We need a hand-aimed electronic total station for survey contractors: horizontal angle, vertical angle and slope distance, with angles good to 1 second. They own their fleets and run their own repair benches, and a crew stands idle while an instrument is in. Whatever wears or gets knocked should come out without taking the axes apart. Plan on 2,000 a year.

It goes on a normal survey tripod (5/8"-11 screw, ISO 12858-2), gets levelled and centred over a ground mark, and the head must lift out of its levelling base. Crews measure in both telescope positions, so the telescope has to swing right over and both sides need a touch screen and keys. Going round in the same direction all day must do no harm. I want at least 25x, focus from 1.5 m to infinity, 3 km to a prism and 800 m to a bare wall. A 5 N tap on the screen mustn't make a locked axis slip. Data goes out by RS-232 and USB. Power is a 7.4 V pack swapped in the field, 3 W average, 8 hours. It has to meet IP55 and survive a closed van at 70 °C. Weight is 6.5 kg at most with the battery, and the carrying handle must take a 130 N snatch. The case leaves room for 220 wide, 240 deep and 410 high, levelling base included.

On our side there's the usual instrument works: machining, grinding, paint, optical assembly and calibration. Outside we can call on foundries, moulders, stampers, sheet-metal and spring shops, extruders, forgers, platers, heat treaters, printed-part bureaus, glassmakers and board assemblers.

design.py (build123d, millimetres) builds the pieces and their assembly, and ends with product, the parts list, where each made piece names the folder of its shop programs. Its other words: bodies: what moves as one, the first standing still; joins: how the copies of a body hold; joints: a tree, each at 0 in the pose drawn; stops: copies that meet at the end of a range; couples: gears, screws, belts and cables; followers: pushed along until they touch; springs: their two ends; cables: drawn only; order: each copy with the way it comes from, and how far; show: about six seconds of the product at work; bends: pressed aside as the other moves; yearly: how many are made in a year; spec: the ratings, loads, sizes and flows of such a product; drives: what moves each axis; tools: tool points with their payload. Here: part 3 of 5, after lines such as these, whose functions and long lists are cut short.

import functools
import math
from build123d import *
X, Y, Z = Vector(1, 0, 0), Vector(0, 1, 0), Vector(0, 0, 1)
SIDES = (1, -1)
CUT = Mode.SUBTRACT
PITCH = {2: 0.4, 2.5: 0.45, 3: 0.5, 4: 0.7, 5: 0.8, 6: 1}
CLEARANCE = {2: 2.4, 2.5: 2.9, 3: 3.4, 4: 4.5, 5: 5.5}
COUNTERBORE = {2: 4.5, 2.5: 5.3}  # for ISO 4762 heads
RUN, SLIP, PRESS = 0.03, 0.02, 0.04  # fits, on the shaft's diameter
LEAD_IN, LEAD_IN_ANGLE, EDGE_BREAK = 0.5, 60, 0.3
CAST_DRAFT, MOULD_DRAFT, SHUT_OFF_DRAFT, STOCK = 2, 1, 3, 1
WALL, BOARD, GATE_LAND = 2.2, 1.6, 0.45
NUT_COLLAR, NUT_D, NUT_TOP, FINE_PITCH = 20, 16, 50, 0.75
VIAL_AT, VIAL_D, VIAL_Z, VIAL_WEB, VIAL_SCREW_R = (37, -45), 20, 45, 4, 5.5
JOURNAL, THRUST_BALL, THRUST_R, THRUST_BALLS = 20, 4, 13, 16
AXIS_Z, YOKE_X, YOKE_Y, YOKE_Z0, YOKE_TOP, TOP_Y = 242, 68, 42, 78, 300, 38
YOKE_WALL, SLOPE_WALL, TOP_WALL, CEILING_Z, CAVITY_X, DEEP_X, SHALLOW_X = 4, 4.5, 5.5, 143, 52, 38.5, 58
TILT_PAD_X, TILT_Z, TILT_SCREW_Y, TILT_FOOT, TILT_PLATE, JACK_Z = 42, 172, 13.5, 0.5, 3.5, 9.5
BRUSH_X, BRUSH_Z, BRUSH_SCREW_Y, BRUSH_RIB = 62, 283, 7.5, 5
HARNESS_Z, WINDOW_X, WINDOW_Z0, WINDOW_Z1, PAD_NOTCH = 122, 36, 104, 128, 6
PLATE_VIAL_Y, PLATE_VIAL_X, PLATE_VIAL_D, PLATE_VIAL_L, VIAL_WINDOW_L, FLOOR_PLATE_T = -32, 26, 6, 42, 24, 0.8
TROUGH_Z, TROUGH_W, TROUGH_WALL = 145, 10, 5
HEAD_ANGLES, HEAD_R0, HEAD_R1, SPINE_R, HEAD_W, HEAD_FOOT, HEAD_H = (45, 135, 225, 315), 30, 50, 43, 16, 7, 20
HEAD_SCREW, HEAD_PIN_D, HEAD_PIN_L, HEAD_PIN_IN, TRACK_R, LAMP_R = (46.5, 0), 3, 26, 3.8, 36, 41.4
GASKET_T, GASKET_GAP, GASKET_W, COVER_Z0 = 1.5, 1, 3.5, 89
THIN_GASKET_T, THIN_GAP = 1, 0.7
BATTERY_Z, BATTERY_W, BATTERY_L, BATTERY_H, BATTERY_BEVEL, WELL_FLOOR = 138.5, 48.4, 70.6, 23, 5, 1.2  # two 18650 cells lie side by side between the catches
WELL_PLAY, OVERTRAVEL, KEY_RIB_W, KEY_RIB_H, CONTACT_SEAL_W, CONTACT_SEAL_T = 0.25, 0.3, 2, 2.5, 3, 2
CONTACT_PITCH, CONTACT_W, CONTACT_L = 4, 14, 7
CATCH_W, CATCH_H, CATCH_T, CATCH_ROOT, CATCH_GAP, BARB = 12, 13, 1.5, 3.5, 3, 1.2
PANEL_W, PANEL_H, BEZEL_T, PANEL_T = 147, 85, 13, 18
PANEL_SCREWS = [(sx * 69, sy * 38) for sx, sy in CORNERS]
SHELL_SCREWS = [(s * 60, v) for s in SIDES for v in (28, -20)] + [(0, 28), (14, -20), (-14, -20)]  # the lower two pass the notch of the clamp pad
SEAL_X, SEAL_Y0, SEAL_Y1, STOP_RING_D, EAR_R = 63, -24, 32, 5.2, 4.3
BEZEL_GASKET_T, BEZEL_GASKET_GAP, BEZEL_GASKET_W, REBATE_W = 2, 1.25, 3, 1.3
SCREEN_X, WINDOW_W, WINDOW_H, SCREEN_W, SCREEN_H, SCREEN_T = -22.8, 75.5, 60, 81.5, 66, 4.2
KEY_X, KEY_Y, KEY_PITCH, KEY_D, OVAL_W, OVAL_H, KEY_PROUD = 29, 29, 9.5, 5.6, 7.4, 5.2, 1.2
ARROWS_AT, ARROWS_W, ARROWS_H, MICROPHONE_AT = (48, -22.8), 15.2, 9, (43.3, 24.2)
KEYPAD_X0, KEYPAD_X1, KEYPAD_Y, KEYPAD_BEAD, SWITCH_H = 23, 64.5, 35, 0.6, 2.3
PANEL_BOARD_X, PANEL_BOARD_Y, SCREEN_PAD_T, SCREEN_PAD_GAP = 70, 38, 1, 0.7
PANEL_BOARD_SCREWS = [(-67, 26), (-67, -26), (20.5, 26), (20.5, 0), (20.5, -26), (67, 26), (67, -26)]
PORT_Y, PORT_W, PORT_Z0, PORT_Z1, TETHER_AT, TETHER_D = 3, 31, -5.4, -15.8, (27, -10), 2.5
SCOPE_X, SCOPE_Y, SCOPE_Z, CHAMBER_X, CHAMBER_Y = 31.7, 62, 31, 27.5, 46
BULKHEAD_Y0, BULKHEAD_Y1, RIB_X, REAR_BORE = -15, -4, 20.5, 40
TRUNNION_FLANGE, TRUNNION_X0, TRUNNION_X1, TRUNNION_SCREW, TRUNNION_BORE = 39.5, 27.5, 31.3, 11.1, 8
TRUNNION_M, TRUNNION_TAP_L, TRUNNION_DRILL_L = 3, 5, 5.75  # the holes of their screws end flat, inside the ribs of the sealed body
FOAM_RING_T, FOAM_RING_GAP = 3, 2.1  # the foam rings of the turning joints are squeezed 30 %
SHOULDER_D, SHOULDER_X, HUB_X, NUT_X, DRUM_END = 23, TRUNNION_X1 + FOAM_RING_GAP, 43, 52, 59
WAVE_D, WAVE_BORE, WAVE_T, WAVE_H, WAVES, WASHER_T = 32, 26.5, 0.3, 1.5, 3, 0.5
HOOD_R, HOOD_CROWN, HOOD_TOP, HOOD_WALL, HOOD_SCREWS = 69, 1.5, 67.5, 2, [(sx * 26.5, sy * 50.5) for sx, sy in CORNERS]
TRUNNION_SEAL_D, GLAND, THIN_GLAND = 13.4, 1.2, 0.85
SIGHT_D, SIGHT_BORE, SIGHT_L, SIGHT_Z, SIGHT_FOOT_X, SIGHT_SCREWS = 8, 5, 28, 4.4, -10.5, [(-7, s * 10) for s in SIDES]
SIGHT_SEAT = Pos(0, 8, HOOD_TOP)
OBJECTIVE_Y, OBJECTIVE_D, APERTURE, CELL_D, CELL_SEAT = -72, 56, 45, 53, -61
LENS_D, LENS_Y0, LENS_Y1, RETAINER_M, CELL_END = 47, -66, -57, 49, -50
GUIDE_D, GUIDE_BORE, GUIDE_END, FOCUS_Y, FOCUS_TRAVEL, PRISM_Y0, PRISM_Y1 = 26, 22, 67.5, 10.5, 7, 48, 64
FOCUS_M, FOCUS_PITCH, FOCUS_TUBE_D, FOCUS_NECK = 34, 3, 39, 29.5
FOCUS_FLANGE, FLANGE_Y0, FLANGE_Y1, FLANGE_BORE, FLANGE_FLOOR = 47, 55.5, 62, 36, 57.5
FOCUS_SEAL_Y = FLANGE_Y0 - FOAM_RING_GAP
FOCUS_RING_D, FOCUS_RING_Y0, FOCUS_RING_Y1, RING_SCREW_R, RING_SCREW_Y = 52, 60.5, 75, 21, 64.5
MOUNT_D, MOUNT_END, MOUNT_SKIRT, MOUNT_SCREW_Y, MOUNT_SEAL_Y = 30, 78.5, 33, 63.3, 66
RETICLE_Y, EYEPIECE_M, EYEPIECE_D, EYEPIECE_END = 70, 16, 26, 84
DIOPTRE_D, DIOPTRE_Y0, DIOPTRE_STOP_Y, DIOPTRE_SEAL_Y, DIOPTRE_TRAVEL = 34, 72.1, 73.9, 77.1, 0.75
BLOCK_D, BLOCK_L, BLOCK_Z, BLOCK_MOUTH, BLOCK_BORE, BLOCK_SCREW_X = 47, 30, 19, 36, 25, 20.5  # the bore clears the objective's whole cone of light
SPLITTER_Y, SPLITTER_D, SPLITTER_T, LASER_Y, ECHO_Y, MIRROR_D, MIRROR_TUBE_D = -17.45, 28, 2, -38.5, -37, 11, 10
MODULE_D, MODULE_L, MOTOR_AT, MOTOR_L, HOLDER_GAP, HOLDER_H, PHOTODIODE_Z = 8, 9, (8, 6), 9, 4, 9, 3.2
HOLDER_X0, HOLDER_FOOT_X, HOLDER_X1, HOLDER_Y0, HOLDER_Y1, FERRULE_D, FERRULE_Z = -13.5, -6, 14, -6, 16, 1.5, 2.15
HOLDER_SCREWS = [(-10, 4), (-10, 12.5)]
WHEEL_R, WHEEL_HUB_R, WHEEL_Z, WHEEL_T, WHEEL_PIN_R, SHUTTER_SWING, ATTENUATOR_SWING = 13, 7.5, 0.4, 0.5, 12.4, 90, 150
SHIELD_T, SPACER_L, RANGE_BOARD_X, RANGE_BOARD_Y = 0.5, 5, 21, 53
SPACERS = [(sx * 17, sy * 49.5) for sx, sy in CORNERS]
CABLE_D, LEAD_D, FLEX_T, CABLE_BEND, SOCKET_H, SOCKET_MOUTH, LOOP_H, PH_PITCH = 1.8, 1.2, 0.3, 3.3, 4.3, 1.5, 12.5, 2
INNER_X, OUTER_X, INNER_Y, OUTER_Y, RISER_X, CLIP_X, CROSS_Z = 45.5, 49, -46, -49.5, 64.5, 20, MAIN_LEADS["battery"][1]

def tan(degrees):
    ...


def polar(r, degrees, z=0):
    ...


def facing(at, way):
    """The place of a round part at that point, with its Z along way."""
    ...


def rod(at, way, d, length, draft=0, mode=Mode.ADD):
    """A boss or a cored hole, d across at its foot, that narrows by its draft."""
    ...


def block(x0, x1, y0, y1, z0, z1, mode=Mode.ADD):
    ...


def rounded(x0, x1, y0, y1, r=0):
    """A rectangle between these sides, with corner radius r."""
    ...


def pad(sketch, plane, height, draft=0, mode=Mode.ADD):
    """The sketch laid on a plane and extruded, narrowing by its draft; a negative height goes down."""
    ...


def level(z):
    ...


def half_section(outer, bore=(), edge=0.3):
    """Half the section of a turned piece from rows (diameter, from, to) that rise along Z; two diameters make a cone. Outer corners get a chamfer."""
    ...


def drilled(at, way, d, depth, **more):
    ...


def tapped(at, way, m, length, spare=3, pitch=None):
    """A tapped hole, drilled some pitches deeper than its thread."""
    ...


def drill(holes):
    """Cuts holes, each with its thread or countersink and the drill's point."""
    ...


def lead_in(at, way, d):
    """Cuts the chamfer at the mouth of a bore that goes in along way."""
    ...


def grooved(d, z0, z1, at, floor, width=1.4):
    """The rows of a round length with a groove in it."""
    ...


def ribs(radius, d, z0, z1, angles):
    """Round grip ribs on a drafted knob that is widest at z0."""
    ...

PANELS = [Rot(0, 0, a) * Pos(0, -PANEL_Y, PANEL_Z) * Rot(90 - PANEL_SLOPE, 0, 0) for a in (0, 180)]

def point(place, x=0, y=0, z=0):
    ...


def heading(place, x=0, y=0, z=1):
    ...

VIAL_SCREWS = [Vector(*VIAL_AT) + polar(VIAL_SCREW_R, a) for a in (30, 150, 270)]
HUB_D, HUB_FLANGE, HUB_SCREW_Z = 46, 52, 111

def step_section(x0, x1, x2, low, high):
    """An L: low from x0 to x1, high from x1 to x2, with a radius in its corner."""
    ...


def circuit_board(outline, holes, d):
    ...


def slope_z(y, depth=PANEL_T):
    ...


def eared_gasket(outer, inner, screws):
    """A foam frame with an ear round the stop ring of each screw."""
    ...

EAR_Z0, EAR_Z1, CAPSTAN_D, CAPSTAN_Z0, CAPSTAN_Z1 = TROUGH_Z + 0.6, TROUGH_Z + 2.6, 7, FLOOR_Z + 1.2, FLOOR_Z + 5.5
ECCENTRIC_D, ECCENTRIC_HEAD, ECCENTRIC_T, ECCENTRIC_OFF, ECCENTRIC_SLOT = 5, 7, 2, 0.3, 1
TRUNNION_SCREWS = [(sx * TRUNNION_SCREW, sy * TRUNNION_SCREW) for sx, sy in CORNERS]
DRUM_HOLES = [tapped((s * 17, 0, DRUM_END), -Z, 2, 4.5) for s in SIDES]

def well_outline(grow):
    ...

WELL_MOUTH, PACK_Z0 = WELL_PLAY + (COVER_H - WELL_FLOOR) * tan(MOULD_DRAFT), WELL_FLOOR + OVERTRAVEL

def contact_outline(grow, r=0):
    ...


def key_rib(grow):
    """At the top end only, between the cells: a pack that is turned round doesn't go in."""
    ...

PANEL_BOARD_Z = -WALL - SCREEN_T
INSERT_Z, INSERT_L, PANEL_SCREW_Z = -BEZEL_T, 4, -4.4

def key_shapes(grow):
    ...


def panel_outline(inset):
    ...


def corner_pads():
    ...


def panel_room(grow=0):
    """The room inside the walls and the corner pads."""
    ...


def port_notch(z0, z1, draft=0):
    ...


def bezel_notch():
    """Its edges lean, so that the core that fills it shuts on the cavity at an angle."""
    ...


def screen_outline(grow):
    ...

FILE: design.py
@functools.cache
def bezel_moulding():
    with BuildPart() as room:
        pad(panel_room(), level(-BEZEL_T), BEZEL_T - WALL, MOULD_DRAFT)
        fillet(room.faces().sort_by(Axis.Z)[-1].edges(), WALL / 2)
        for p in PANEL_BOARD_SCREWS:
            rod((*p, -WALL), -Z, 4.6, SCREEN_T, MOULD_DRAFT, CUT)
        for s in SIDES:
            pad(rounded(SCREEN_X - 25, SCREEN_X + 25, s * (SCREEN_H / 2 + 0.1), s * (SCREEN_H / 2 + 1.4)), level(-WALL), -2.5, MOULD_DRAFT, CUT)
            pad(rounded(SCREEN_X + s * (SCREEN_W / 2 + 0.1), SCREEN_X + s * (SCREEN_W / 2 + 1.4), 6, 20), level(-WALL), -2.5, MOULD_DRAFT, CUT)
    with BuildPart() as bezel:
        pad(panel_outline(0), level(-BEZEL_T), BEZEL_T, MOULD_DRAFT)
        fillet(bezel.faces().sort_by(Axis.Z)[-1].edges(), 1.2)
        add(room.part, mode=CUT)
        pad(rounded(SCREEN_X - WINDOW_W / 2, SCREEN_X + WINDOW_W / 2, -WINDOW_H / 2, WINDOW_H / 2, 0.6), level(0), -WALL, 5, CUT)
        pad(screen_outline(0.05), Plane((SCREEN_X, 0, -WALL)), SCREEN_PAD_GAP, mode=CUT)  # seat of the screen's gasket
        with BuildSketch():
            with Locations(ARROWS_AT):
                Ellipse(ARROWS_W / 2 + 4.6, ARROWS_H / 2 + 4.2)
        extrude(amount=-0.5, mode=CUT)
        pad(key_shapes(0.2), level(0), -WALL, mode=CUT)
        rod((*MICROPHONE_AT, 0), -Z, 2, WALL, mode=CUT)
        for p in PANEL_SCREWS:
            rod((*p, 0), -Z, 5, -PANEL_SCREW_Z, MOULD_DRAFT, CUT)
            rod((*p, PANEL_SCREW_Z), -Z, 3.2, PANEL_SCREW_Z - INSERT_Z, MOULD_DRAFT, CUT)
        for p in PANEL_BOARD_SCREWS:
            rod((*p, PANEL_BOARD_Z), Z, 1.7, SCREEN_T + 1, mode=CUT)
        add(bezel_notch(), mode=CUT)
    return bezel.part


TETHER_HOLE = drilled((PANEL_W / 2, *TETHER_AT), -X, TETHER_D, WALL + 0.3)


@functools.cache
def make_bezel():
    with BuildPart() as bezel:
        add(bezel_moulding())
        drill([TETHER_HOLE])
    return bezel.part


SHELL_TOP, SHELL_FLOOR, SHELL_POST = -BEZEL_T - THIN_GAP, WALL - PANEL_T, (43, -4)
REBATE_Z = -BEZEL_T - BEZEL_GASKET_GAP


def window_frame(grow):
    """The gasket's path round the shell's screws and the window that the panel's cable passes."""
    with BuildSketch() as frame:
        for k, mode in ((GASKET_W + grow, Mode.ADD), (-grow, CUT)):
            add(rounded(-SEAL_X - k, SEAL_X + k, SEAL_Y0 - k, SEAL_Y1 + k, 2 + k), mode=mode)
    return frame.sketch


def make_panel_gasket():
    with BuildPart() as gasket:
        pad(window_frame(0), level(0), GASKET_T)
    return gasket.part


@functools.cache
def make_rear_shell():
    with BuildPart() as room:
        pad(panel_outline(WALL), level(SHELL_TOP), SHELL_FLOOR - SHELL_TOP, 3)
        pad(corner_pads(), level(SHELL_FLOOR), SHELL_TOP - SHELL_FLOOR, MOULD_DRAFT, CUT)
    with BuildPart() as shell:
        pad(panel_outline(0), level(SHELL_TOP), -PANEL_T - SHELL_TOP, 3)
        add(room.part, mode=CUT)
        pad(panel_room(REBATE_W), level(REBATE_Z), SHELL_TOP - REBATE_Z, -3, CUT)
        for p in PANEL_SCREWS:
            rod((*p, SHELL_TOP), Z, STOP_RING_D, THIN_GAP, 3)
            rod((*p, INSERT_Z), -Z, 3.5, INSERT_L, mode=CUT)
        pad(rounded(-WINDOW_X + 2, WINDOW_X - 2, -2, 22, 3), level(-PANEL_T), WALL, 3, CUT)
        pad(window_frame(0.6), level(-PANEL_T), GASKET_GAP, 3, CUT)
        for p in SHELL_SCREWS:
            rod((*p, -PANEL_T), Z, CLEARANCE[3], WALL, mode=CUT)
        rod((*SHELL_POST, SHELL_FLOOR), Z, 3.5, PANEL_BOARD_Z - BOARD - SHELL_FLOOR, MOULD_DRAFT)
        add(port_notch(PORT_Z1, SHELL_TOP), mode=CUT)
    return shell.part


def make_bezel_gasket():
    """It lies in the rebate of the shell's rim, and passes inside the corner screws."""
    with BuildPart() as gasket:
        for k, mode in ((0, Mode.ADD), (BEZEL_GASKET_W, CUT)):
            pad(panel_room(REBATE_W - 0.1 - k), level(0), BEZEL_GASKET_T, mode=mode)
        block(0, PANEL_W, PORT_Y - PORT_W / 2, PORT_Y + PORT_W / 2, 0, BEZEL_GASKET_T, CUT)
    return gasket.part


def make_keypad():
    web = PANEL_BOARD_Z + SWITCH_H
    with BuildPart() as keypad:
        outer, bead, bead_inside, inner = [rounded(KEYPAD_X0 + k, KEYPAD_X1 - k, k - KEYPAD_Y, KEYPAD_Y - k, 3 - k) for k in (0, 0.6, 1.4, 2)]
        pad(outer, level(PANEL_BOARD_Z), SCREEN_T)
        pad(bead, level(-WALL), KEYPAD_BEAD)
        pad(bead_inside, level(-WALL), KEYPAD_BEAD, mode=CUT)
        pad(inner, level(PANEL_BOARD_Z), SWITCH_H, mode=CUT)
        pad(inner, level(web + 1), SCREEN_T, mode=CUT)
        pad(key_shapes(0), level(web + 1), KEY_PROUD - web - 1)
        fillet([e for f in keypad.faces().group_by(Axis.Z)[-1] for e in f.edges()], 0.8)
    return keypad.part


def make_screen_pad():
    with BuildPart() as cushion:
        for inset, mode in ((1, Mode.ADD), (7, CUT)):
            pad(rounded(inset - SCREEN_W / 2, SCREEN_W / 2 - inset, inset - SCREEN_H / 2, SCREEN_H / 2 - inset, 2), level(0), SCREEN_PAD_T, mode=mode)
    return cushion.part


def make_screen_gasket():
    """It sticks on both sides, and gives as the bezel shrinks and grows round the glass."""
    with BuildPart() as gasket:
        pad(screen_outline(0), level(0), SCREEN_PAD_T)
        pad(rounded(-WINDOW_W / 2, WINDOW_W / 2, -WINDOW_H / 2, WINDOW_H / 2, 0.6), level(0), SCREEN_PAD_T, mode=CUT)
    return gasket.part


def make_panel_board():
    with BuildSketch() as outline:
        Rectangle(2 * PANEL_BOARD_X, 2 * PANEL_BOARD_Y)
        chamfer(outline.vertices(), 8.6)
    return circuit_board(outline.sketch, PANEL_BOARD_SCREWS, 2.4)


def port_outline(grow, r, draft=0):
    """The port seen from outside; its sides lean by the draft where they lie in the bezel."""
    half, top, bottom = PORT_W / 2 + grow, PORT_Z0 + grow, PORT_Z1 - grow
    side = ((half, bottom), (half, -BEZEL_T), (half - (top + BEZEL_T) * tan(draft), top))
    with BuildSketch() as outline:
        Polygon(*[(PORT_Y + s * y, z) for s in SIDES for y, z in side[::s]], align=None)
        fillet([v for v in outline.vertices() if abs(v.Y + BEZEL_T) > 0.01], r)
    return outline.sketch


def make_port_flap():
    """A hollow plug, with a tab that stands out behind the panel and a strap whose button stays in the bezel."""
    face, (y, z), stem = Plane.YZ.offset(PANEL_W / 2), TETHER_AT, TETHER_D + 2 * PRESS
    button = [((TETHER_D - 1, TETHER_D + 0.6), -WALL - 1.8, -WALL - 0.6), ((TETHER_D + 0.6, stem), -WALL - 0.6, -WALL - 0.1), (stem, -WALL - 0.1, 0)]
    with BuildSketch() as lid:
        add([port_outline(1, 1.5), rounded(PORT_Y, y + 2.5, z - 2.5, z + 2.5, 2), rounded(PORT_Y - 6, PORT_Y + 6, PORT_Z0, -PANEL_T - 5, 3)])
    with BuildPart() as flap:
        pad(lid.sketch, face, 0.8)
        pad(port_outline(0.25, 0.5, SHUT_OFF_DRAFT), face, -WALL)
        pad(port_outline(-1, 0.5, SHUT_OFF_DRAFT), face, -WALL, mode=CUT)
        add(facing((PANEL_W / 2, y, z), X) * Solid.revolve(half_section(button, edge=0), 360, Axis.Z))
    return flap.part


# ---------------------------------------------------------------- telescope

HOOD_Z0, HOOD_SCREW_Z, CELL_SCREW_Y = SCOPE_Z + THIN_GAP, SCOPE_Z + 4, -54
SCOPE_HOLES = ([tapped((x, y, s * SCOPE_Z), Z * -s, 2.5, 6.5) for s in SIDES for x, y in HOOD_SCREWS]
               + [tapped((x, y, s * SCOPE_Z), Z * -s, 2.5, 5) for s in SIDES for x, y in SPACERS]
               + [tapped((0, CELL_SCREW_Y, s * SCOPE_Z), Z * -s, 3, 5.5, 0.5) for s in SIDES]
               + [drilled((s * (TRUNNION_X0 - GLAND), 0, 0), X * -s, TRUNNION_BORE, 3.5 - GLAND) for s in SIDES]
               + [tapped((s * BLOCK_SCREW_X, BULKHEAD_Y0, 0), Y, 3, 6) for s in SIDES])


def scope_chambers():
    """The two chambers seen from above, round the bulkhead and the ribs that take the trunnions' screws."""
    with BuildSketch() as chambers:
        Polygon(*[(s * x, y) for s in SIDES for x, y in ((CHAMBER_X, -CHAMBER_Y), (CHAMBER_X, -27), (25, -22), (25, BULKHEAD_Y0 - STOCK))[::s]], align=None)
        Polygon(*[(s * x, y) for s in SIDES for x, y in ((25.5, BULKHEAD_Y1 + STOCK), (25.5, 5), (RIB_X + 0.6, 6), (RIB_X + 0.6, 17), (CHAMBER_X, 25), (CHAMBER_X, CHAMBER_Y))[::s]], align=None)
        fillet(chambers.vertices(), 1.6)
    return chambers.sketch


def scope_cores():
    """What the two side cores leave open along the sight line."""
    return [Solid.make_cone(d / 2 - STOCK, d / 2 - STOCK - 0.6, SCOPE_Y - CHAMBER_Y + 2, Plane((0, s * (SCOPE_Y + 0.5), 0), z_dir=Y * -s)) for s, d in ((-1, CELL_D), (1, REAR_BORE))]


def scope_outline(z=0):
    """The body seen from above, at that height over or under the parting."""
    inset = abs(z) * tan(1)
    return rounded(inset - SCOPE_X, SCOPE_X - inset, inset - SCOPE_Y, SCOPE_Y - inset, 3.5 - inset)


@functools.cache
def scope_casting():
    with BuildPart() as body:
        for s in SIDES:
            pad(scope_outline(), level(0), s * (SCOPE_Z + STOCK), 1)
        for s in SIDES:
            pad(scope_chambers(), level(s * (SCOPE_Z + STOCK)), -s * (SCOPE_Z + STOCK), 1, CUT)
        add(scope_cores(), mode=CUT)
    return body.part


def make_telescope_body():
    with BuildPart() as body:
        add(scope_casting())
        block(-SCOPE_Y, SCOPE_Y, -HOOD_R, HOOD_R, -SCOPE_Z, SCOPE_Z, Mode.INTERSECT)
        chamfer([e for end in (0, -1) for e in body.faces().sort_by(Axis.Z)[end].outer_wire().edges()], EDGE_BREAK)
        add(Rot(-90, 0, 0) * Solid.revolve(half_section([(OBJECTIVE_D + 0.5, -SCOPE_Y, CELL_SEAT), (CELL_D, CELL_SEAT, 1 - CHAMBER_Y), (BLOCK_D + 1, 1 - CHAMBER_Y, BULKHEAD_Y0), (GUIDE_D, BULKHEAD_Y0, BULKHEAD_Y1),
                                                         (REAR_BORE - 1, BULKHEAD_Y1, CHAMBER_Y - 1), (REAR_BORE, CHAMBER_Y - 1, FOCUS_SEAL_Y), (FOCUS_RING_D + 1, FOCUS_SEAL_Y, SCOPE_Y)], edge=0), 360, Axis.Z), mode=CUT)
        lead_in((0, CELL_SEAT, 0), Y, CELL_D)
        lead_in((0, BULKHEAD_Y1, 0), -Y, GUIDE_D)
        for s in SIDES:
            rod((s * TRUNNION_X0, 0, 0), X * s, TRUNNION_FLANGE, 5, mode=CUT)
            lead_in((s * SCOPE_X, 0, 0), X * -s, TRUNNION_FLANGE)
            rod((s * TRUNNION_X0, 0, 0), X * -s, TRUNNION_SEAL_D, GLAND, mode=CUT)  # seat of an O-ring 10 x 1.5
            for p in TRUNNION_SCREWS:
                rod((s * TRUNNION_X0, *p), X * -s, TRUNNION_M - PITCH[TRUNNION_M], TRUNNION_DRILL_L, mode=CUT)
                rod((s * TRUNNION_X0, *p), X * -s, TRUNNION_M, TRUNNION_TAP_L, mode=CUT)
        drill(SCOPE_HOLES)
    return body.part


def crowned(x, y, crown, corner=0):
    """A rectangle whose two ends swell out to y."""
    with BuildSketch() as sketch:
        with BuildLine():
            for s in SIDES:
                ThreePointArc((-x, s * (y - crown)), (0, s * y), (x, s * (y - crown)))
                Line((s * x, crown - y), (s * x, y - crown))
        make_face()
        if corner:
            fillet(sketch.vertices(), corner)
    return sketch.sketch


def sight_foot(grow, length=SIGHT_L):
    return rounded(SIGHT_FOOT_X - grow, SIGHT_D / 2 + 0.3 + grow, -length / 2 - grow, length / 2 + grow, 0.6)


def hood_body(inset):
    """A barrel round axis 2, crowned across, with the flat seat of the coarse sight: sunk into the crest, and standing out of it at one end."""
    seat = Plane(SIGHT_SEAT).offset(-inset)
    with BuildPart() as body:
        with BuildSketch():
            add(crowned(SCOPE_X, HOOD_R - inset, HOOD_CROWN))
            split(bisect_by=Plane.ZX)
        revolve(axis=Axis.X, revolution_arc=180)
        pad(rounded(inset - SCOPE_X + 0.3, SCOPE_X - 0.3 - inset, -HOOD_R - 9, HOOD_R + 9), level(HOOD_Z0), HOOD_R + 1 - HOOD_Z0, 3, Mode.INTERSECT)
        fillet([e for e in body.edges() if e.center().Z > HOOD_Z0 + 0.5 and abs(e.center().X) > 1], 3 - inset)
        pad(sight_foot(0.6 + inset, 2 * SIGHT_L), seat, 4, -5, CUT)
        pad(sight_foot(0.3 - inset), seat, -4, -5)
    return body.part


@functools.cache
def make_telescope_cover():
    outside, inside = hood_body(0), hood_body(HOOD_WALL)
    with BuildPart() as room:
        add(inside)
        for x, y in HOOD_SCREWS:
            sx = math.copysign(1, x)
            pad(rounded(x - sx * EAR_R, x + sx * 9, y - EAR_R, y + EAR_R, 4), level(HOOD_Z0), HOOD_TOP - HOOD_Z0, -MOULD_DRAFT, CUT)
        for p in SIGHT_SCREWS:
            rod(point(SIGHT_SEAT, *p), -Z, 4.8, 6.5, MOULD_DRAFT, CUT)
    with BuildPart() as cover:
        add(outside)
        add(room.part, mode=CUT)
        for p in HOOD_SCREWS:
            rod((*p, HOOD_Z0), -Z, STOP_RING_D, THIN_GAP, 3)
            rod((*p, HOOD_SCREW_Z), Z, COUNTERBORE[2.5], 20, -0.6, CUT)
            rod((*p, SCOPE_Z), Z, CLEARANCE[2.5], HOOD_SCREW_Z - SCOPE_Z, -MOULD_DRAFT, CUT)
        for p in SIGHT_SCREWS:
            rod(point(SIGHT_SEAT, *p), -Z, 1.7, 5.2, mode=CUT)
    return cover.part


def make_telescope_gasket():
    x, y = SCOPE_X - 0.6, SCOPE_Y - 0.8
    with BuildPart() as gasket:
        pad(eared_gasket(crowned(x, y, HOOD_CROWN, 3), crowned(x - 3, y - 3, HOOD_CROWN, 1), HOOD_SCREWS), level(0), THIN_GASKET_T)
    return gasket.part


def sight_bore():
    return Solid.make_cone(SIGHT_BORE / 2, SIGHT_BORE / 2 - 0.4, SIGHT_L, Plane((0, SIGHT_L / 2, SIGHT_Z), z_dir=-Y))

def make_coarse_sight():
    with BuildSketch(Plane.XZ) as arch:
        with Locations((0, SIGHT_Z)):
            Circle(SIGHT_D / 2)
        Polygon((-SIGHT_D / 2 - 0.15, 0), (SIGHT_D / 2 + 0.15, 0), (SIGHT_D / 2, SIGHT_Z), (-SIGHT_D / 2, SIGHT_Z), align=None)
    with BuildPart() as sight:
        extrude(arch.sketch, SIGHT_L / 2, both=True)
        pad(rounded(-SIGHT_D, SIGHT_D, -SIGHT_L / 2, SIGHT_L / 2), level(0), 2 * SIGHT_Z, 1.5, Mode.INTERSECT)
        pad(sight_foot(0), level(0), 2, 1.5)
        add(sight_bore(), mode=CUT)
        for p in SIGHT_SCREWS:
            rod((*p, 0), Z, 2.5, 2, mode=CUT)
    return sight.part


CELL_SEAM_Y, CELL_SEAM_W, CELL_STEPS = OBJECTIVE_Y + 6, 0.8, (OBJECTIVE_Y + 2.5, OBJECTIVE_Y + 4.5)
CELL_SEAL_Y = CELL_SEAT + 2.3  # an O-ring 51 x 1 seals it


def make_objective_cell():
    """It is turned in its seat until the mirror behind the lens faces the laser, and then held by two set screws."""
    edge = 0.25
    with BuildPart() as cell:
        revolve(half_section([*grooved(OBJECTIVE_D, OBJECTIVE_Y, CELL_SEAT, CELL_SEAM_Y, OBJECTIVE_D - 1, CELL_SEAM_W), *grooved(CELL_D - SLIP, CELL_SEAT, CELL_END, CELL_SEAL_Y, CELL_D - 1.6, 1.5)],
                             [(APERTURE + 2, OBJECTIVE_Y, CELL_STEPS[0]), (APERTURE + 1, *CELL_STEPS), (APERTURE, CELL_STEPS[1], LENS_Y0), (LENS_D + 0.05, LENS_Y0, LENS_Y1 - 1.5),
                              (RETAINER_M + 0.4, LENS_Y1 - 1.5, LENS_Y1), (RETAINER_M, LENS_Y1, CELL_END)], edge), Axis.Z)
        rims = [*[(OBJECTIVE_D, CELL_SEAM_Y + s * CELL_SEAM_W / 2) for s in SIDES], *zip((APERTURE + 1, APERTURE), CELL_STEPS)]
        chamfer([e for e in cell.edges().filter_by(GeomType.CIRCLE) if any(math.dist((2 * e.radius, e.arc_center.Z), rim) < 0.01 for rim in rims)], edge)
    return cell.part


RETAINER_L = 5


def make_lens_retainer():
    with BuildPart() as ring:
        revolve(half_section([(RETAINER_M, 0, RETAINER_L)], [(APERTURE, 0, RETAINER_L)], 0.2), Axis.Z)
        block(-CELL_D, CELL_D, -1, 1, RETAINER_L - 1, RETAINER_L, CUT)
    return ring.part


# Through the dichroic plate the objective (f 90) has its focus at y 26.0. The Schmidt-Pechan pair folds 46.2 of glass (n 1.569, as 29.4 of air) into 12.1 of length, which pulls the image 17.3 forward:
# for the reticle at 70 the focus lens (f -40) has to throw it to 87.3. It does so with its middle at y -0.9 for infinity and at 9.9 for 1 m, and it travels from -3.25 to 10.75.
# It magnifies 3.19 times, to f 287 in all: 30x with the eyepiece of f 9.5, and a field of 1.5 degrees is 7.5 across at the reticle.
GUIDE_SHOULDER, PIN_D, GUIDE_SEAL_Y, MOUNT_GROOVE_D, MOUNT_GROOVE_W = BULKHEAD_Y1 + 2, 3, 52, 25, 2.4


def guide_slot(y0, y1, width):
    with BuildSketch() as slot:
        with Locations((0, (y0 + y1) / 2)):
            SlotCenterToCenter(y1 - y0, width, rotation=90)
    return slot.sketch


FOCUS_SLOT = (FOCUS_Y - FOCUS_TRAVEL, FOCUS_Y + FOCUS_TRAVEL, PIN_D + 0.06)


def make_guide_tube():
    """Two O-rings 24 x 1 seal it in the focus tube and in the eyepiece mount, whose set screws bear in the groove between them."""
    start, d, gland, between = BULKHEAD_Y0 + 0.5, GUIDE_D - 2 * RUN, GUIDE_D - 2 * THIN_GLAND - 0.05, MOUNT_SEAL_Y - 1
    with BuildPart() as tube:
        revolve(half_section([(GUIDE_D - SLIP, start, BULKHEAD_Y1), (FOCUS_TUBE_D - 2, BULKHEAD_Y1, GUIDE_SHOULDER), *grooved(d, GUIDE_SHOULDER, FLANGE_Y0, GUIDE_SEAL_Y, gland),
                              *grooved(d, FLANGE_Y0, between, MOUNT_SCREW_Y, MOUNT_GROOVE_D, MOUNT_GROOVE_W), *grooved(d, between, GUIDE_END, MOUNT_SEAL_Y, gland)],
                             [((GUIDE_BORE + 1.4, GUIDE_BORE), start, start + 4), (GUIDE_BORE, start + 4, GUIDE_END)], 0.2), Axis.Z)
        pad(guide_slot(*FOCUS_SLOT), Plane.YZ, GUIDE_D, mode=CUT)
    return tube.part


FOCUS_THREAD_END, FOCUS_NUT_L = FOCUS_Y + FOCUS_TRAVEL + 6, 10
RING_SCREWS = [polar(RING_SCREW_R, a) for a in (60, 180, 300)]
FOCUS_TUBE_HOLES = [tapped(p + Z * FLANGE_Y1, -Z, 2, 4.2, 1.5) for p in RING_SCREWS]


def make_focus_tube():
    """Its flange carries the focus ring; the foam seal presses it back on the thrust washer."""
    start, relief = GUIDE_SHOULDER + 0.05, FOCUS_THREAD_END + 2 * FOCUS_PITCH
    with BuildPart() as tube:
        revolve(half_section([(FOCUS_TUBE_D, start, relief + 2), (FOCUS_NECK, relief + 2, FLANGE_Y0), (FOCUS_FLANGE, FLANGE_Y0, FLANGE_Y1)],
                             [(FOCUS_M, start, FOCUS_THREAD_END), (FOCUS_M + 0.6, FOCUS_THREAD_END, relief), ((GUIDE_D + 1.2, GUIDE_D), relief, relief + 1.5), (GUIDE_D, relief + 1.5, FLANGE_FLOOR),
                              (FLANGE_BORE, FLANGE_FLOOR, FLANGE_Y1)]), Axis.Z)
        drill(FOCUS_TUBE_HOLES)
    return tube.part


def make_thrust_washer():
    with BuildPart() as washer:
        revolve(half_section([(GUIDE_D + 6.2, 0, WASHER_T)], [(GUIDE_D + 0.2, 0, WASHER_T)], 0), Axis.Z)
    return washer.part


SLIDE_L, SLIDE_FLAT, SLIDE_POCKET, POCKET_L, POCKET_W, FOCUS_LENS_D, FOCUS_LENS_Y0, FOCUS_LENS_Y1 = 26, 10, -9.6, 20, 4.4, 18, -8.5, -5
FOCUS_NUT_HOLE = drilled((FOCUS_M / 2, 0, 0), -X, PIN_D - 0.1, (FOCUS_M - GUIDE_D) / 2 + 2, ream=PIN_D - SLIP)
SLIDE_HOLE = drilled((SLIDE_FLAT, 0, 0), -X, PIN_D + 0.1, 3)


def make_focus_nut():
    with BuildPart() as nut:
        revolve(half_section([(FOCUS_M, -FOCUS_NUT_L / 2, FOCUS_NUT_L / 2)], [(GUIDE_D, -FOCUS_NUT_L / 2, FOCUS_NUT_L / 2)]), Axis.Z)
        drill([FOCUS_NUT_HOLE])
    return nut.part


def spring_pocket():
    return Plane.YZ.offset(SLIDE_POCKET) * rounded(-POCKET_W / 2, POCKET_W / 2, -POCKET_L / 2, POCKET_L / 2, 1.6)


def make_lens_slide():
    """A leaf spring in the pocket holds the two edges of the flat on the guide tube, so the lens can't shift when the ring is reversed or the telescope turned over."""
    with BuildPart() as slide:
        revolve(half_section([(GUIDE_BORE - RUN, -SLIDE_L / 2, SLIDE_L / 2)], [(FOCUS_LENS_D + 0.1, -SLIDE_L / 2, FOCUS_LENS_Y1), (FOCUS_LENS_D - 1, FOCUS_LENS_Y1, SLIDE_L / 2)]), Axis.Z)
        block(SLIDE_FLAT, GUIDE_BORE, -GUIDE_BORE, GUIDE_BORE, -SLIDE_L, SLIDE_L, CUT)
        extrude(spring_pocket(), -GUIDE_BORE, mode=CUT)
        drill([SLIDE_HOLE])
    return slide.part


LEAF_T, LEAF_W, LEAF_LEG, LEAF_BEND, LEAF_ANGLE, LEAF_FREE = 0.3, 4, 8.3, 1.5, 12.5, 5  # 6 N at 430 MPa


def make_slide_spring():
    with BuildPart() as leaf:
        with BuildSketch(Plane.XZ):
            with BuildLine():
                Line((-LEAF_LEG, 0), (0, 0))
                bend = JernArc((0, 0), (1, 0), LEAF_BEND + LEAF_T, LEAF_ANGLE)
                PolarLine(bend @ 1, LEAF_LEG, LEAF_ANGLE)
                offset(amount=LEAF_T, side=Side.LEFT)
            make_face()
        extrude(amount=LEAF_W / 2, both=True)
    return leaf.part


def make_focus_ring():
    """It is also the cover of the eyepiece end: with its three screws out it comes off over the eyepiece, and bares the screws of reticle, mount and dioptre stop. The focus stays as it was set."""
    core, web = FOCUS_RING_D - 1.2, FOCUS_RING_Y1 - WALL
    with BuildPart() as room:
        rod((0, 0, FOCUS_RING_Y0), Z, FOCUS_FLANGE + 0.3, web - FOCUS_RING_Y0, MOULD_DRAFT)
        fillet(room.faces().sort_by(Axis.Z)[-1].edges(), WALL / 2)
    with BuildPart() as ring:
        rod((0, 0, FOCUS_RING_Y0), Z, core, FOCUS_RING_Y1 - FOCUS_RING_Y0, MOULD_DRAFT)
        chamfer(ring.faces().sort_by(Axis.Z)[-1].edges(), 0.8)
        ribs(core / 2 - 0.3, 1.8, FOCUS_RING_Y0, FOCUS_RING_Y1 - 1.5, range(0, 360, 8))
        add(room.part, mode=CUT)
        rod((0, 0, web), Z, DIOPTRE_D + 0.6, WALL, -MOULD_DRAFT, CUT)
        for p in RING_SCREWS:
            rod(p + Z * FLANGE_Y1, Z, COUNTERBORE[2] + WALL, web - FLANGE_Y1, -MOULD_DRAFT)
            rod(p + Z * RING_SCREW_Y, Z, COUNTERBORE[2], FOCUS_RING_Y1 - RING_SCREW_Y, -MOULD_DRAFT, CUT)
            rod(p + Z * RING_SCREW_Y, -Z, CLEARANCE[2], RING_SCREW_Y - FLANGE_Y1, -MOULD_DRAFT, CUT)
    return ring.part


def make_focus_seal():
    with BuildPart() as seal:
        revolve(half_section([(FOCUS_FLANGE - 0.8, 0, FOAM_RING_T)], [(REAR_BORE + 0.5, 0, FOAM_RING_T)], 0), Axis.Z)
    return seal.part


RETICLE_CELL_D, RETICLE_D, RETICLE_LIP, EYE_LENS_D, DIOPTRE_BORE, MOUNT_Y0 = 14, 10, 1.2, 10, MOUNT_D + 0.1, FLANGE_FLOOR + WASHER_T
RETICLE_HOLES = [tapped(polar(MOUNT_D / 2, a, RETICLE_Y), polar(-1, a), 2, 8.5, 0.5) for a in (0, 90, 180, 270)]
MOUNT_HOLES = [tapped(polar(MOUNT_SKIRT / 2, a, MOUNT_SCREW_Y), polar(-1, a), 2, 4.5, 0.5) for a in (30, 150, 270)]


def make_eyepiece_mount():
    """It is turned on the guide tube until the cross-hair stands upright, and held by three set screws. The dioptre ring's stop screw runs in the wide groove, its O-ring 28 x 1 lies in the narrow one."""
    between, seat = DIOPTRE_SEAL_Y - 1, RETICLE_Y - RETICLE_LIP
    with BuildPart() as mount:
        revolve(half_section([(MOUNT_SKIRT, MOUNT_Y0, GUIDE_END), *grooved(MOUNT_D, GUIDE_END, between, DIOPTRE_STOP_Y, MOUNT_D - 2.6, 2 + 2 * DIOPTRE_TRAVEL),
                              *grooved(MOUNT_D, between, MOUNT_END, DIOPTRE_SEAL_Y, DIOPTRE_BORE - 2 * THIN_GLAND)],
                             [((GUIDE_D + 0.8, GUIDE_D), MOUNT_Y0, MOUNT_Y0 + 1), (GUIDE_D, MOUNT_Y0 + 1, GUIDE_END), (RETICLE_D + 1, GUIDE_END, seat),
                              (EYEPIECE_M - FINE_PITCH - 0.1, seat, RETICLE_Y + 1.5), (EYEPIECE_M, RETICLE_Y + 1.5, MOUNT_END)], 0.1), Axis.Z)
        drill(RETICLE_HOLES + MOUNT_HOLES)
    return mount.part


def make_reticle_cell():
    with BuildPart() as cell:
        revolve(half_section([(RETICLE_CELL_D, -RETICLE_LIP, 1.5)], [(RETICLE_D - 2, -RETICLE_LIP, 0), (RETICLE_D + 0.1, 0, 1.5)], 0.2), Axis.Z)
    return cell.part


EYEPIECE_Y0, EYE_LENS_L, EYE_HOLE = RETICLE_Y + 3, 8.5, 8


def make_eyepiece():
    with BuildPart() as eyepiece:
        revolve(half_section([(EYEPIECE_M, EYEPIECE_Y0, MOUNT_END - 0.5), (EYEPIECE_M - 1.2, MOUNT_END - 0.5, MOUNT_END + 1), (EYEPIECE_D - 2 * SLIP, MOUNT_END + 1, EYEPIECE_END)],
                             [(EYE_LENS_D + 0.1, EYEPIECE_Y0, EYEPIECE_Y0 + EYE_LENS_L), (EYE_HOLE, EYEPIECE_Y0 + EYE_LENS_L, EYEPIECE_END - 1.5), ((EYE_HOLE, 16), EYEPIECE_END - 1.5, EYEPIECE_END)], 0.4), Axis.Z)
    return eyepiece.part


DIOPTRE_HOLE = tapped((DIOPTRE_D / 2, 0, DIOPTRE_STOP_Y), -X, 2, 3, 1)


def make_dioptre_ring():
    with BuildPart() as ring:
        revolve(half_section([(DIOPTRE_D, DIOPTRE_Y0, EYEPIECE_END)], [(DIOPTRE_BORE, DIOPTRE_Y0, MOUNT_END + 1), (EYEPIECE_D, MOUNT_END + 1, EYEPIECE_END)], 0.4), Axis.Z)
        drill([DIOPTRE_HOLE])
    return ring.part


# ---------------------------------------------------------------- rangefinder

# The objective has its principal plane at y -64.7 and its focus 90 behind it. An opaque mirror, silvered on both sides, stands at 45 degrees on the axis.
# Out: the laser's beam spreads from a point 41 behind its window, 63.8 from the mirror's front and so at the focus, and leaves the objective parallel.
# Back: the echo passes round the mirror, 47.25 to the dichroic plate, 19.55 back to the mirror's rear and 23, again at the focus.
BLOCK_Y, BEAMS = BULKHEAD_Y0 - BLOCK_L, (LASER_Y, ECHO_Y)
SPLITTER_Z = SPLITTER_Y - BLOCK_Y
BLOCK_HOLES = ([drilled((s * BLOCK_SCREW_X, 0, 0), Z, CLEARANCE[3], BLOCK_L + 0.5) for s in SIDES]
               + [drilled((0, -s * BLOCK_Z, beam - BLOCK_Y), Y * s, 5, 4) for s, beam in zip(SIDES, BEAMS)]
               + [tapped((s * x, -s * BLOCK_Z, beam - BLOCK_Y + y), Y * s, 2, 5.3, 1.5) for s, beam in zip(SIDES, BEAMS) for x, y in HOLDER_SCREWS])


def make_optical_block():
    with BuildPart() as drum:
        revolve(half_section([(BLOCK_D, 0, BLOCK_L)], [((BLOCK_MOUTH, BLOCK_BORE), 0, SPLITTER_Z - 2), (BLOCK_BORE, SPLITTER_Z - 2, SPLITTER_Z), (SPLITTER_D + 0.1, SPLITTER_Z, BLOCK_L)]), Axis.Z)
        block(-BLOCK_D, BLOCK_D, -BLOCK_Z, BLOCK_Z, 0, BLOCK_L, Mode.INTERSECT)
        drill(BLOCK_HOLES)
    return drum.part


MIRROR_TUBE_BORE, MIRROR_FOOT_D, MIRROR_FOOT_T, MIRROR_PILOT = 8, 13.5, 1.5, 0.8
MIRROR_TUBE_END, MIRROR_TUBE_HOLE = LASER_Y + MIRROR_TUBE_D / 2 + 0.5, drilled((0, -MIRROR_TUBE_D / 2, LASER_Y), Y, 4, 2.5)


def mirror_face(y):
    return Plane((0, 0, y), x_dir=X, z_dir=(0, 1, 1))


def mirror_tube_blank():
    start, foot = LENS_Y1 - MIRROR_PILOT, LENS_Y1 + MIRROR_FOOT_T
    return round_part([(MIRROR_TUBE_D - 2 * SLIP, start, LENS_Y1), (MIRROR_FOOT_D, LENS_Y1, foot), (MIRROR_TUBE_D, foot, MIRROR_TUBE_END)], [(MIRROR_TUBE_BORE, start, MIRROR_TUBE_END)], 0.1)


def make_mirror_tube():
    """Its faced foot is cemented on the back of the objective, its pilot in a groove there. It carries the mirror, and keeps what the lens throws back of the beam from the receiver.
    Foot, milled bevel and cement tilt the mirror by 0.15 degrees at worst; with 0.05 each of length and centring that takes 0.43 of the module holder's 0.6."""
    with BuildPart() as tube:
        add(mirror_tube_blank())
        split(bisect_by=mirror_face(LASER_Y), keep=Keep.BOTTOM)
        drill([MIRROR_TUBE_HOLE])
    return tube.part


WHEEL_PIN_D, WHEEL_PIN_AT, MODULE_SCREW_Z = 2, (MOTOR_AT[0] - WHEEL_PIN_R, MOTOR_AT[1]), (HOLDER_GAP + HOLDER_H) / 2
HOLDER_HOLES = ([drilled((*p, HOLDER_H), -Z, MODULE_D + 0.1, HOLDER_H - HOLDER_GAP + 0.5) for p in ((0, 0), MOTOR_AT)]
                + [drilled((*p, HOLDER_H), -Z, 3.2, HOLDER_H + 0.5) for p in HOLDER_SCREWS]
                + [drilled((*WHEEL_PIN_AT, HOLDER_H), -Z, WHEEL_PIN_D - 0.1, HOLDER_H - HOLDER_GAP + 1, ream=WHEEL_PIN_D - SLIP),
                   drilled((HOLDER_X0, 0, FERRULE_Z), X, FERRULE_D + 0.1, HOLDER_FOOT_X - HOLDER_X0 + 0.5), tapped((HOLDER_X0, 0, MODULE_SCREW_Z), X, 2, 0.5 - HOLDER_X0 - MODULE_D / 2, 2)])


def holder_section():
    return Pos(0, 0, HOLDER_H) * Rot(0, 180, 0) * step_section(-HOLDER_X1, -HOLDER_FOOT_X, -HOLDER_X0, HOLDER_H - HOLDER_GAP, HOLDER_H)


def make_module_holder():
    """Its module slides into focus under a set screw; the holder shifts by 0.6 under its screws, 23' either way, to bring the beam onto the cross-hair."""
    with BuildPart() as holder:
        extrude(Pos(0, HOLDER_Y0, 0) * holder_section(), HOLDER_Y1 - HOLDER_Y0, dir=Y)
        drill(HOLDER_HOLES)
    return holder.part


MOTOR_SHAFT, SHAFT_FLAT = 1.5, 0.45
BEAM_R, BEAM_ANGLE = math.hypot(*MOTOR_AT), 180 + math.degrees(math.atan2(MOTOR_AT[1], MOTOR_AT[0]))
WHEEL_HOME = 180 + math.degrees(math.asin(WHEEL_PIN_D / 2 / WHEEL_PIN_R))


def beam_wheel(spread):
    """A hub on the flat of the motor's shaft, and a blade that finds its home on a pin at each start."""
    with BuildPart() as wheel:
        with BuildSketch():
            Circle(WHEEL_R)
            Polygon((0, 0), polar(2 * WHEEL_R, -spread), polar(2 * WHEEL_R, spread), align=None, mode=Mode.INTERSECT)
            Circle(WHEEL_HUB_R)
            with BuildSketch(mode=CUT):
                Circle(MOTOR_SHAFT / 2 + 0.05)
                add(rounded(SHAFT_FLAT + 0.05, MOTOR_SHAFT, -MOTOR_SHAFT, MOTOR_SHAFT), mode=CUT)
        extrude(amount=WHEEL_T)
    return wheel.part


def make_shutter_wheel():
    """At home its prism stands under the laser and turns the beam into the light guide."""
    return beam_wheel(BEAM_ANGLE - WHEEL_HOME)


def make_attenuator_wheel():
    """It carries the grey wedge; at home its blade shuts the echo out."""
    return beam_wheel(360 - ATTENUATOR_SWING - WHEEL_HOME)


SHIELD_X, SHIELD_Y, SHIELD_BEND, SHIELD_H = RANGE_BOARD_X + 0.2, RANGE_BOARD_Y, 0.6, 4.5


def bend_section(x, z, radius, t, leg):
    """A quarter bend that leaves (x, z) on the inside face and turns down into a leg."""
    with BuildSketch(Plane.XZ) as sketch:
        with Locations((x, z - radius)):
            Circle(radius + t)
            Circle(radius, mode=CUT)
            Rectangle(radius + t, radius + t, align=Align.MIN, mode=Mode.INTERSECT)
        add(rounded(x + radius, x + radius + t, z - radius, z - radius - leg))
    return sketch.sketch


BEAM_Y = (LASER_Y + ECHO_Y) / 2
KEY_HOLES = [(x, BEAM_Y + y) for x, y in HOLDER_SCREWS]


def pierced(outline, margin):
    """With a window over the module and the motor, and a hole over each screw of their holder."""
    with BuildSketch() as sketch:
        add(outline)
        add(rounded(-margin, MOTOR_AT[0] + margin, BEAM_Y - margin, BEAM_Y + MOTOR_AT[1] + margin, 2), mode=CUT)
        with Locations(*KEY_HOLES):
            Circle(2, mode=CUT)
    return sketch.sketch


def shield_outline(half):
    with BuildSketch() as sketch:
        add(pierced(rounded(-half, half, -SHIELD_Y, SHIELD_Y), MODULE_D / 2 + 1.8))
        with Locations(*SPACERS):
            Circle(CLEARANCE[2.5] / 2, mode=CUT)
    return sketch.sketch


def make_shield():
    with BuildPart() as shield:
        pad(shield_outline(SHIELD_X - SHIELD_BEND), level(0), SHIELD_T)
        for a in (0, 180):
            extrude(Rot(180, 0, a) * bend_section(SHIELD_X - SHIELD_BEND, -SHIELD_T, SHIELD_BEND, SHIELD_T, SHIELD_H - SHIELD_T - SHIELD_BEND), SHIELD_Y, both=True)
    return shield.part


def range_board():
    return circuit_board(pierced(rounded(-RANGE_BOARD_X, RANGE_BOARD_X, -RANGE_BOARD_Y, RANGE_BOARD_Y, 2), 3), SPACERS, 2.7)


def make_transmitter_board():
    return range_board()


def make_receiver_board():
    return range_board()


# ---------------------------------------------------------------- bought parts

SCREW_HEADS = {"ISO4762": {2: (3.8, 2, 1.5), 2.5: (4.5, 2.5, 2), 3: (5.5, 3, 2.5), 4: (7, 4, 3)}, "ISO7380": {2.5: (4.7, 1.4, 1.5), 3: (5.7, 1.65, 2), 4: (7.6, 2.2, 2.5)},
               "ISO10642": {2: (4.48, 1.24, 1.3), 3: (6.72, 1.86, 2)}, "ISO4026": {2: (2, 0, 0.9), 2.5: (2.5, 0, 1.3), 3: (3, 0, 1.5), 4: (4, 0, 2)}, "TAPPING": {2.2: (4.2, 1.8, 0)}}


@functools.cache
def standard_screw(kind, m, length):
    d, high, key = SCREW_HEADS[kind][m]
    tip = 0.8 * m if kind == "TAPPING" else 0.12 * m
    rows = [((m - (0.8 * m if kind == "TAPPING" else 2 * tip), m), -length, tip - length), (m, tip - length, -high * (kind == "ISO10642"))]
    rows += {"ISO4762": [(d, 0, 0.9 * high), ((d, d - 0.2 * high), 0.9 * high, high)], "ISO10642": [((m, d), -high, 0)], "ISO4026": [],
             "ISO7380": [(d, 0, 0.15 * high), ((d, 0.85 * d), 0.15 * high, 0.55 * high), ((0.85 * d, 0.45 * d), 0.55 * high, high)],
             "TAPPING": [(d, 0, 0.6 * high), ((d, 0.67 * d), 0.6 * high, high)]}[kind]
    top = rows[-1][2]
    with BuildPart() as screw:
        revolve(half_section(rows, edge=0), Axis.Z)
        with BuildSketch(level(top)):
            RegularPolygon(key / 2, 6, major_radius=False) if key else [Rectangle(2.2, 0.5, rotation=a) for a in (0, 90)]
        extrude(amount=-0.45 * m, mode=CUT)
    return screw.part


def round_part(outer, bore=(), edge=0):
    with BuildPart() as part:
        revolve(half_section(outer, bore, edge), Axis.Z)
    return part.part


def ring(outer, bore, z0, z1):
    return round_part([(outer, z0, z1)], [(bore, z0, z1)])


def dowel(d, length):
    return round_part([(d, 0, length)], edge=d / 10)


def o_ring(bore, cord):
    with BuildPart() as seal:
        Torus((bore + cord) / 2, cord / 2)
    return seal.part


def make_wave_washer():
    """As it sits; free, it stands 2.8 high."""
    rims = [Edge.make_spline([polar(d / 2, a, (WAVE_H - WAVE_T) * math.sin(math.radians(WAVES * a / 2)) ** 2) for a in range(0, 360, 15)], periodic=True) for d in (WAVE_BORE, WAVE_D)]
    with BuildPart() as washer:
        add(Solid.extrude(Face.make_surface_from_curves(*rims), Z * WAVE_T))
    return washer.part


def make_thrust_ball():
    with BuildPart() as ball:
        Sphere(THRUST_BALL / 2)
    return ball.part


def make_circular_vial():
    with BuildPart() as vial:
        revolve(half_section([(VIAL_D - 0.4, 0, 8), ((VIAL_D - 0.4, VIAL_D - 3), 8, 9), ((13, 12), 9, 8.3)], edge=0), Axis.Z)
        for p in VIAL_SCREWS:
            rod(p - Vector(*VIAL_AT), Z, 2, 5, mode=CUT)
    return vial.part


def make_lock_knob():
    with BuildPart() as knob:
        revolve(half_section([(4, -12, 0), (10, 0, 6)], edge=0.4), Axis.Z)
        pad(rounded(-3, 3, -13, 13, 2.5), level(4), 10, 3)
    return knob.part


def make_head_prism():
    """It takes the lamp's light from outside the circle's rim and sends it, parallel, once through the track onto the line sensor."""
    middle, high, wide, lens = (TRACK_R + LAMP_R) / 2, 3.8, 9, 8.3
    half = SPINE_R - middle
    with BuildPart() as prism:
        with BuildSketch(Plane.XZ):
            Polygon(*[(middle + s * x, z) for s in SIDES for x, z in ((1, 0), (half, half - 1), (half, high))[::s]], align=None)
        extrude(amount=wide / 2, both=True)
        with BuildSketch(Plane.YZ.offset(middle - half)):
            with BuildLine():
                RadiusArc((-wide / 2, high), (wide / 2, high), lens)
                Line((-wide / 2, high), (wide / 2, high))
            make_face()
        extrude(amount=half - 0.5)
    return prism.part


def make_plate_vial():
    top = EAR_Z0 + PLATE_VIAL_D
    with BuildPart() as vial:
        rod((-PLATE_VIAL_L / 2, 0, top - PLATE_VIAL_D / 2 - 0.1), X, PLATE_VIAL_D, PLATE_VIAL_L)
        pad(rounded(-VIAL_WINDOW_L / 2, VIAL_WINDOW_L / 2, -1.8, 1.8, 1.5), level(top), -1, mode=CUT)
        block(-PLATE_VIAL_X - 3.5, PLATE_VIAL_X + 3.5, -3.5, 3.5, EAR_Z0, EAR_Z1)
        block(PLATE_VIAL_X - 3, PLATE_VIAL_X + 3, -3, 3, TROUGH_Z, EAR_Z0)
        for s in SIDES:
            rod((s * PLATE_VIAL_X, 0, TROUGH_Z), Z, CLEARANCE[3], 3, mode=CUT)
    return vial.part


JACKS = [(TILT_SCREW_Y, s * JACK_Z) for s in SIDES]


def make_compensator():
    """Two jack screws rock it on the ridge under its plate."""
    with BuildPart() as sensor:
        block(-17, 17, -2.5, 2.5, 0, TILT_FOOT)
        pad(rounded(-17, 17, -14, 14, 2), level(TILT_FOOT), TILT_PLATE - TILT_FOOT)
        pad(rounded(-9, 9, -14, 14, 2), level(TILT_PLATE), 18.5)
        rod((TILT_SCREW_Y, 0, 0), Z, 3.1, TILT_PLATE, mode=CUT)
        pad(rounded(-TILT_SCREW_Y - 4, -TILT_SCREW_Y + 3.5, -ECCENTRIC_D / 2, ECCENTRIC_D / 2), level(TILT_FOOT), TILT_PLATE, mode=CUT)
        rod((-TILT_SCREW_Y, 0, 0), Z, ECCENTRIC_D - 1, TILT_FOOT, mode=CUT)
        for p in JACKS:
            rod((*p, 0), Z, 2.5, TILT_PLATE, mode=CUT)
    return sensor.part


SLIP_DISC_T = 2.4


def make_slip_ring_disc():
    with BuildPart() as disc:
        revolve(half_section([(HUB_D + 10, 0, SLIP_DISC_T)], [(TRUNNION_BORE, 0, SLIP_DISC_T)], 0), Axis.Z)
        for h in DRUM_HOLES:
            rod((h["at"][0], 0, 0), Z, CLEARANCE[2], SLIP_DISC_T, mode=CUT)
    return disc.part


def make_slip_ring_brushes():
    top = BRUSH_Z - AXIS_Z
    with BuildPart() as brushes:
        block(-10, 10, top - 4, top + 4, 0, 4)
        block(-3, 3, 20, top, 1, 4)
        for k in range(4):
            block(-1, 1, 20.5 + 2 * k, 21.5 + 2 * k, DRUM_END + SLIP_DISC_T - BRUSH_X, 1)
        for s in SIDES:
            rod((s * BRUSH_SCREW_Y, top, 0), Z, CLEARANCE[2], 4, mode=CUT)
    return brushes.part


def make_battery():
    """Both catches are pinched at their tips, which stand out of the well; pushed right home, the barbs are 0.3 past their ledges."""
    catch = ((-CATCH_T, CATCH_ROOT), (0, CATCH_ROOT), (0, CATCH_H - 3.5), (BARB, CATCH_H - 0.5), (BARB, CATCH_H), (0, CATCH_H), (0, BATTERY_H - 1), (-CATCH_T, BATTERY_H - 1))
    with BuildPart() as pack:
        pad(well_outline(0), level(PACK_Z0), BATTERY_H - PACK_Z0, -MOULD_DRAFT)
        fillet(pack.faces().sort_by(Axis.Z)[-1].edges(), 2.5)
        fillet(pack.faces().sort_by(Axis.Z)[0].edges(), WALL / 2)
        split(bisect_by=Plane((0, BATTERY_Z - BATTERY_L / 2, BATTERY_H - BATTERY_BEVEL), z_dir=(0, 1, -1)))
        pad(key_rib(0.3), level(PACK_Z0), CATCH_H + 1, mode=CUT)
        for s in SIDES:
            side = s * BATTERY_W / 2
            block(side - s * (CATCH_T + CATCH_GAP), side + s, BATTERY_Z - CATCH_W / 2, BATTERY_Z + CATCH_W / 2, CATCH_ROOT, BATTERY_H, CUT)
            with BuildSketch(Plane.XZ.offset(-BATTERY_Z)):
                Polygon(*[(side + s * x, z) for x, z in catch[::s]], align=None)
            extrude(amount=CATCH_W / 2 - 0.8, both=True)
    return pack.part


def make_harness_clip():
    """It hangs from the inside of the sloping wall, with its loop round the leads that cross the base."""
    y, wall = (INNER_Y + OUTER_Y) / 2, PANEL_T + SLOPE_WALL
    foot = Plane((0, y, slope_z(-y, wall)), x_dir=X, z_dir=-heading(PANELS[0]))
    with BuildPart() as clip:
        pad(rounded(-5, 5, -5, 5, 1), foot, 1.2)
        block(-2, 2, y - 0.6, y + 0.6, CROSS_Z + 3, foot.origin.Z - 1)
        for grow, mode in ((1, Mode.ADD), (0, CUT)):
            pad(rounded(y - 3.2 - grow, y + 3.2 + grow, CROSS_Z - 2.4 - grow, CROSS_Z + 2.4 + grow, 1 + grow), Plane.YZ.offset(-2), 4, mode=mode)
    return clip.part


CONTACT_BACK, PH_SOCKET_H, PH_SOCKET_L = WELL_FLOOR - WALL - 1.6, 4.8, 7.6


def make_battery_contacts():
    """Its lead plugs into a socket on its back."""
    with BuildPart() as contacts:
        pad(contact_outline(CONTACT_SEAL_W + 1), level(CONTACT_BACK), WELL_FLOOR - WALL - CONTACT_BACK)
        pad(contact_outline(-0.1), level(WELL_FLOOR - WALL), WALL - 1)
        block(-PH_SOCKET_L, 0, -2 * PH_PITCH, 2 * PH_PITCH, CONTACT_BACK - PH_SOCKET_H, CONTACT_BACK)
        for k in (-1, 0, 1):
            rod((k * CONTACT_PITCH, 0, WELL_FLOOR - 1), Z, 1.6, OVERTRAVEL + 1)
    return contacts.part


def make_mirror():
    with BuildPart() as mirror:
        rod((0, 0, LASER_Y - MIRROR_D), Z, MIRROR_D, 2 * MIRROR_D)
        split(bisect_by=mirror_face(LASER_Y), keep=Keep.TOP)
        split(bisect_by=mirror_face(ECHO_Y), keep=Keep.BOTTOM)
    return mirror.part
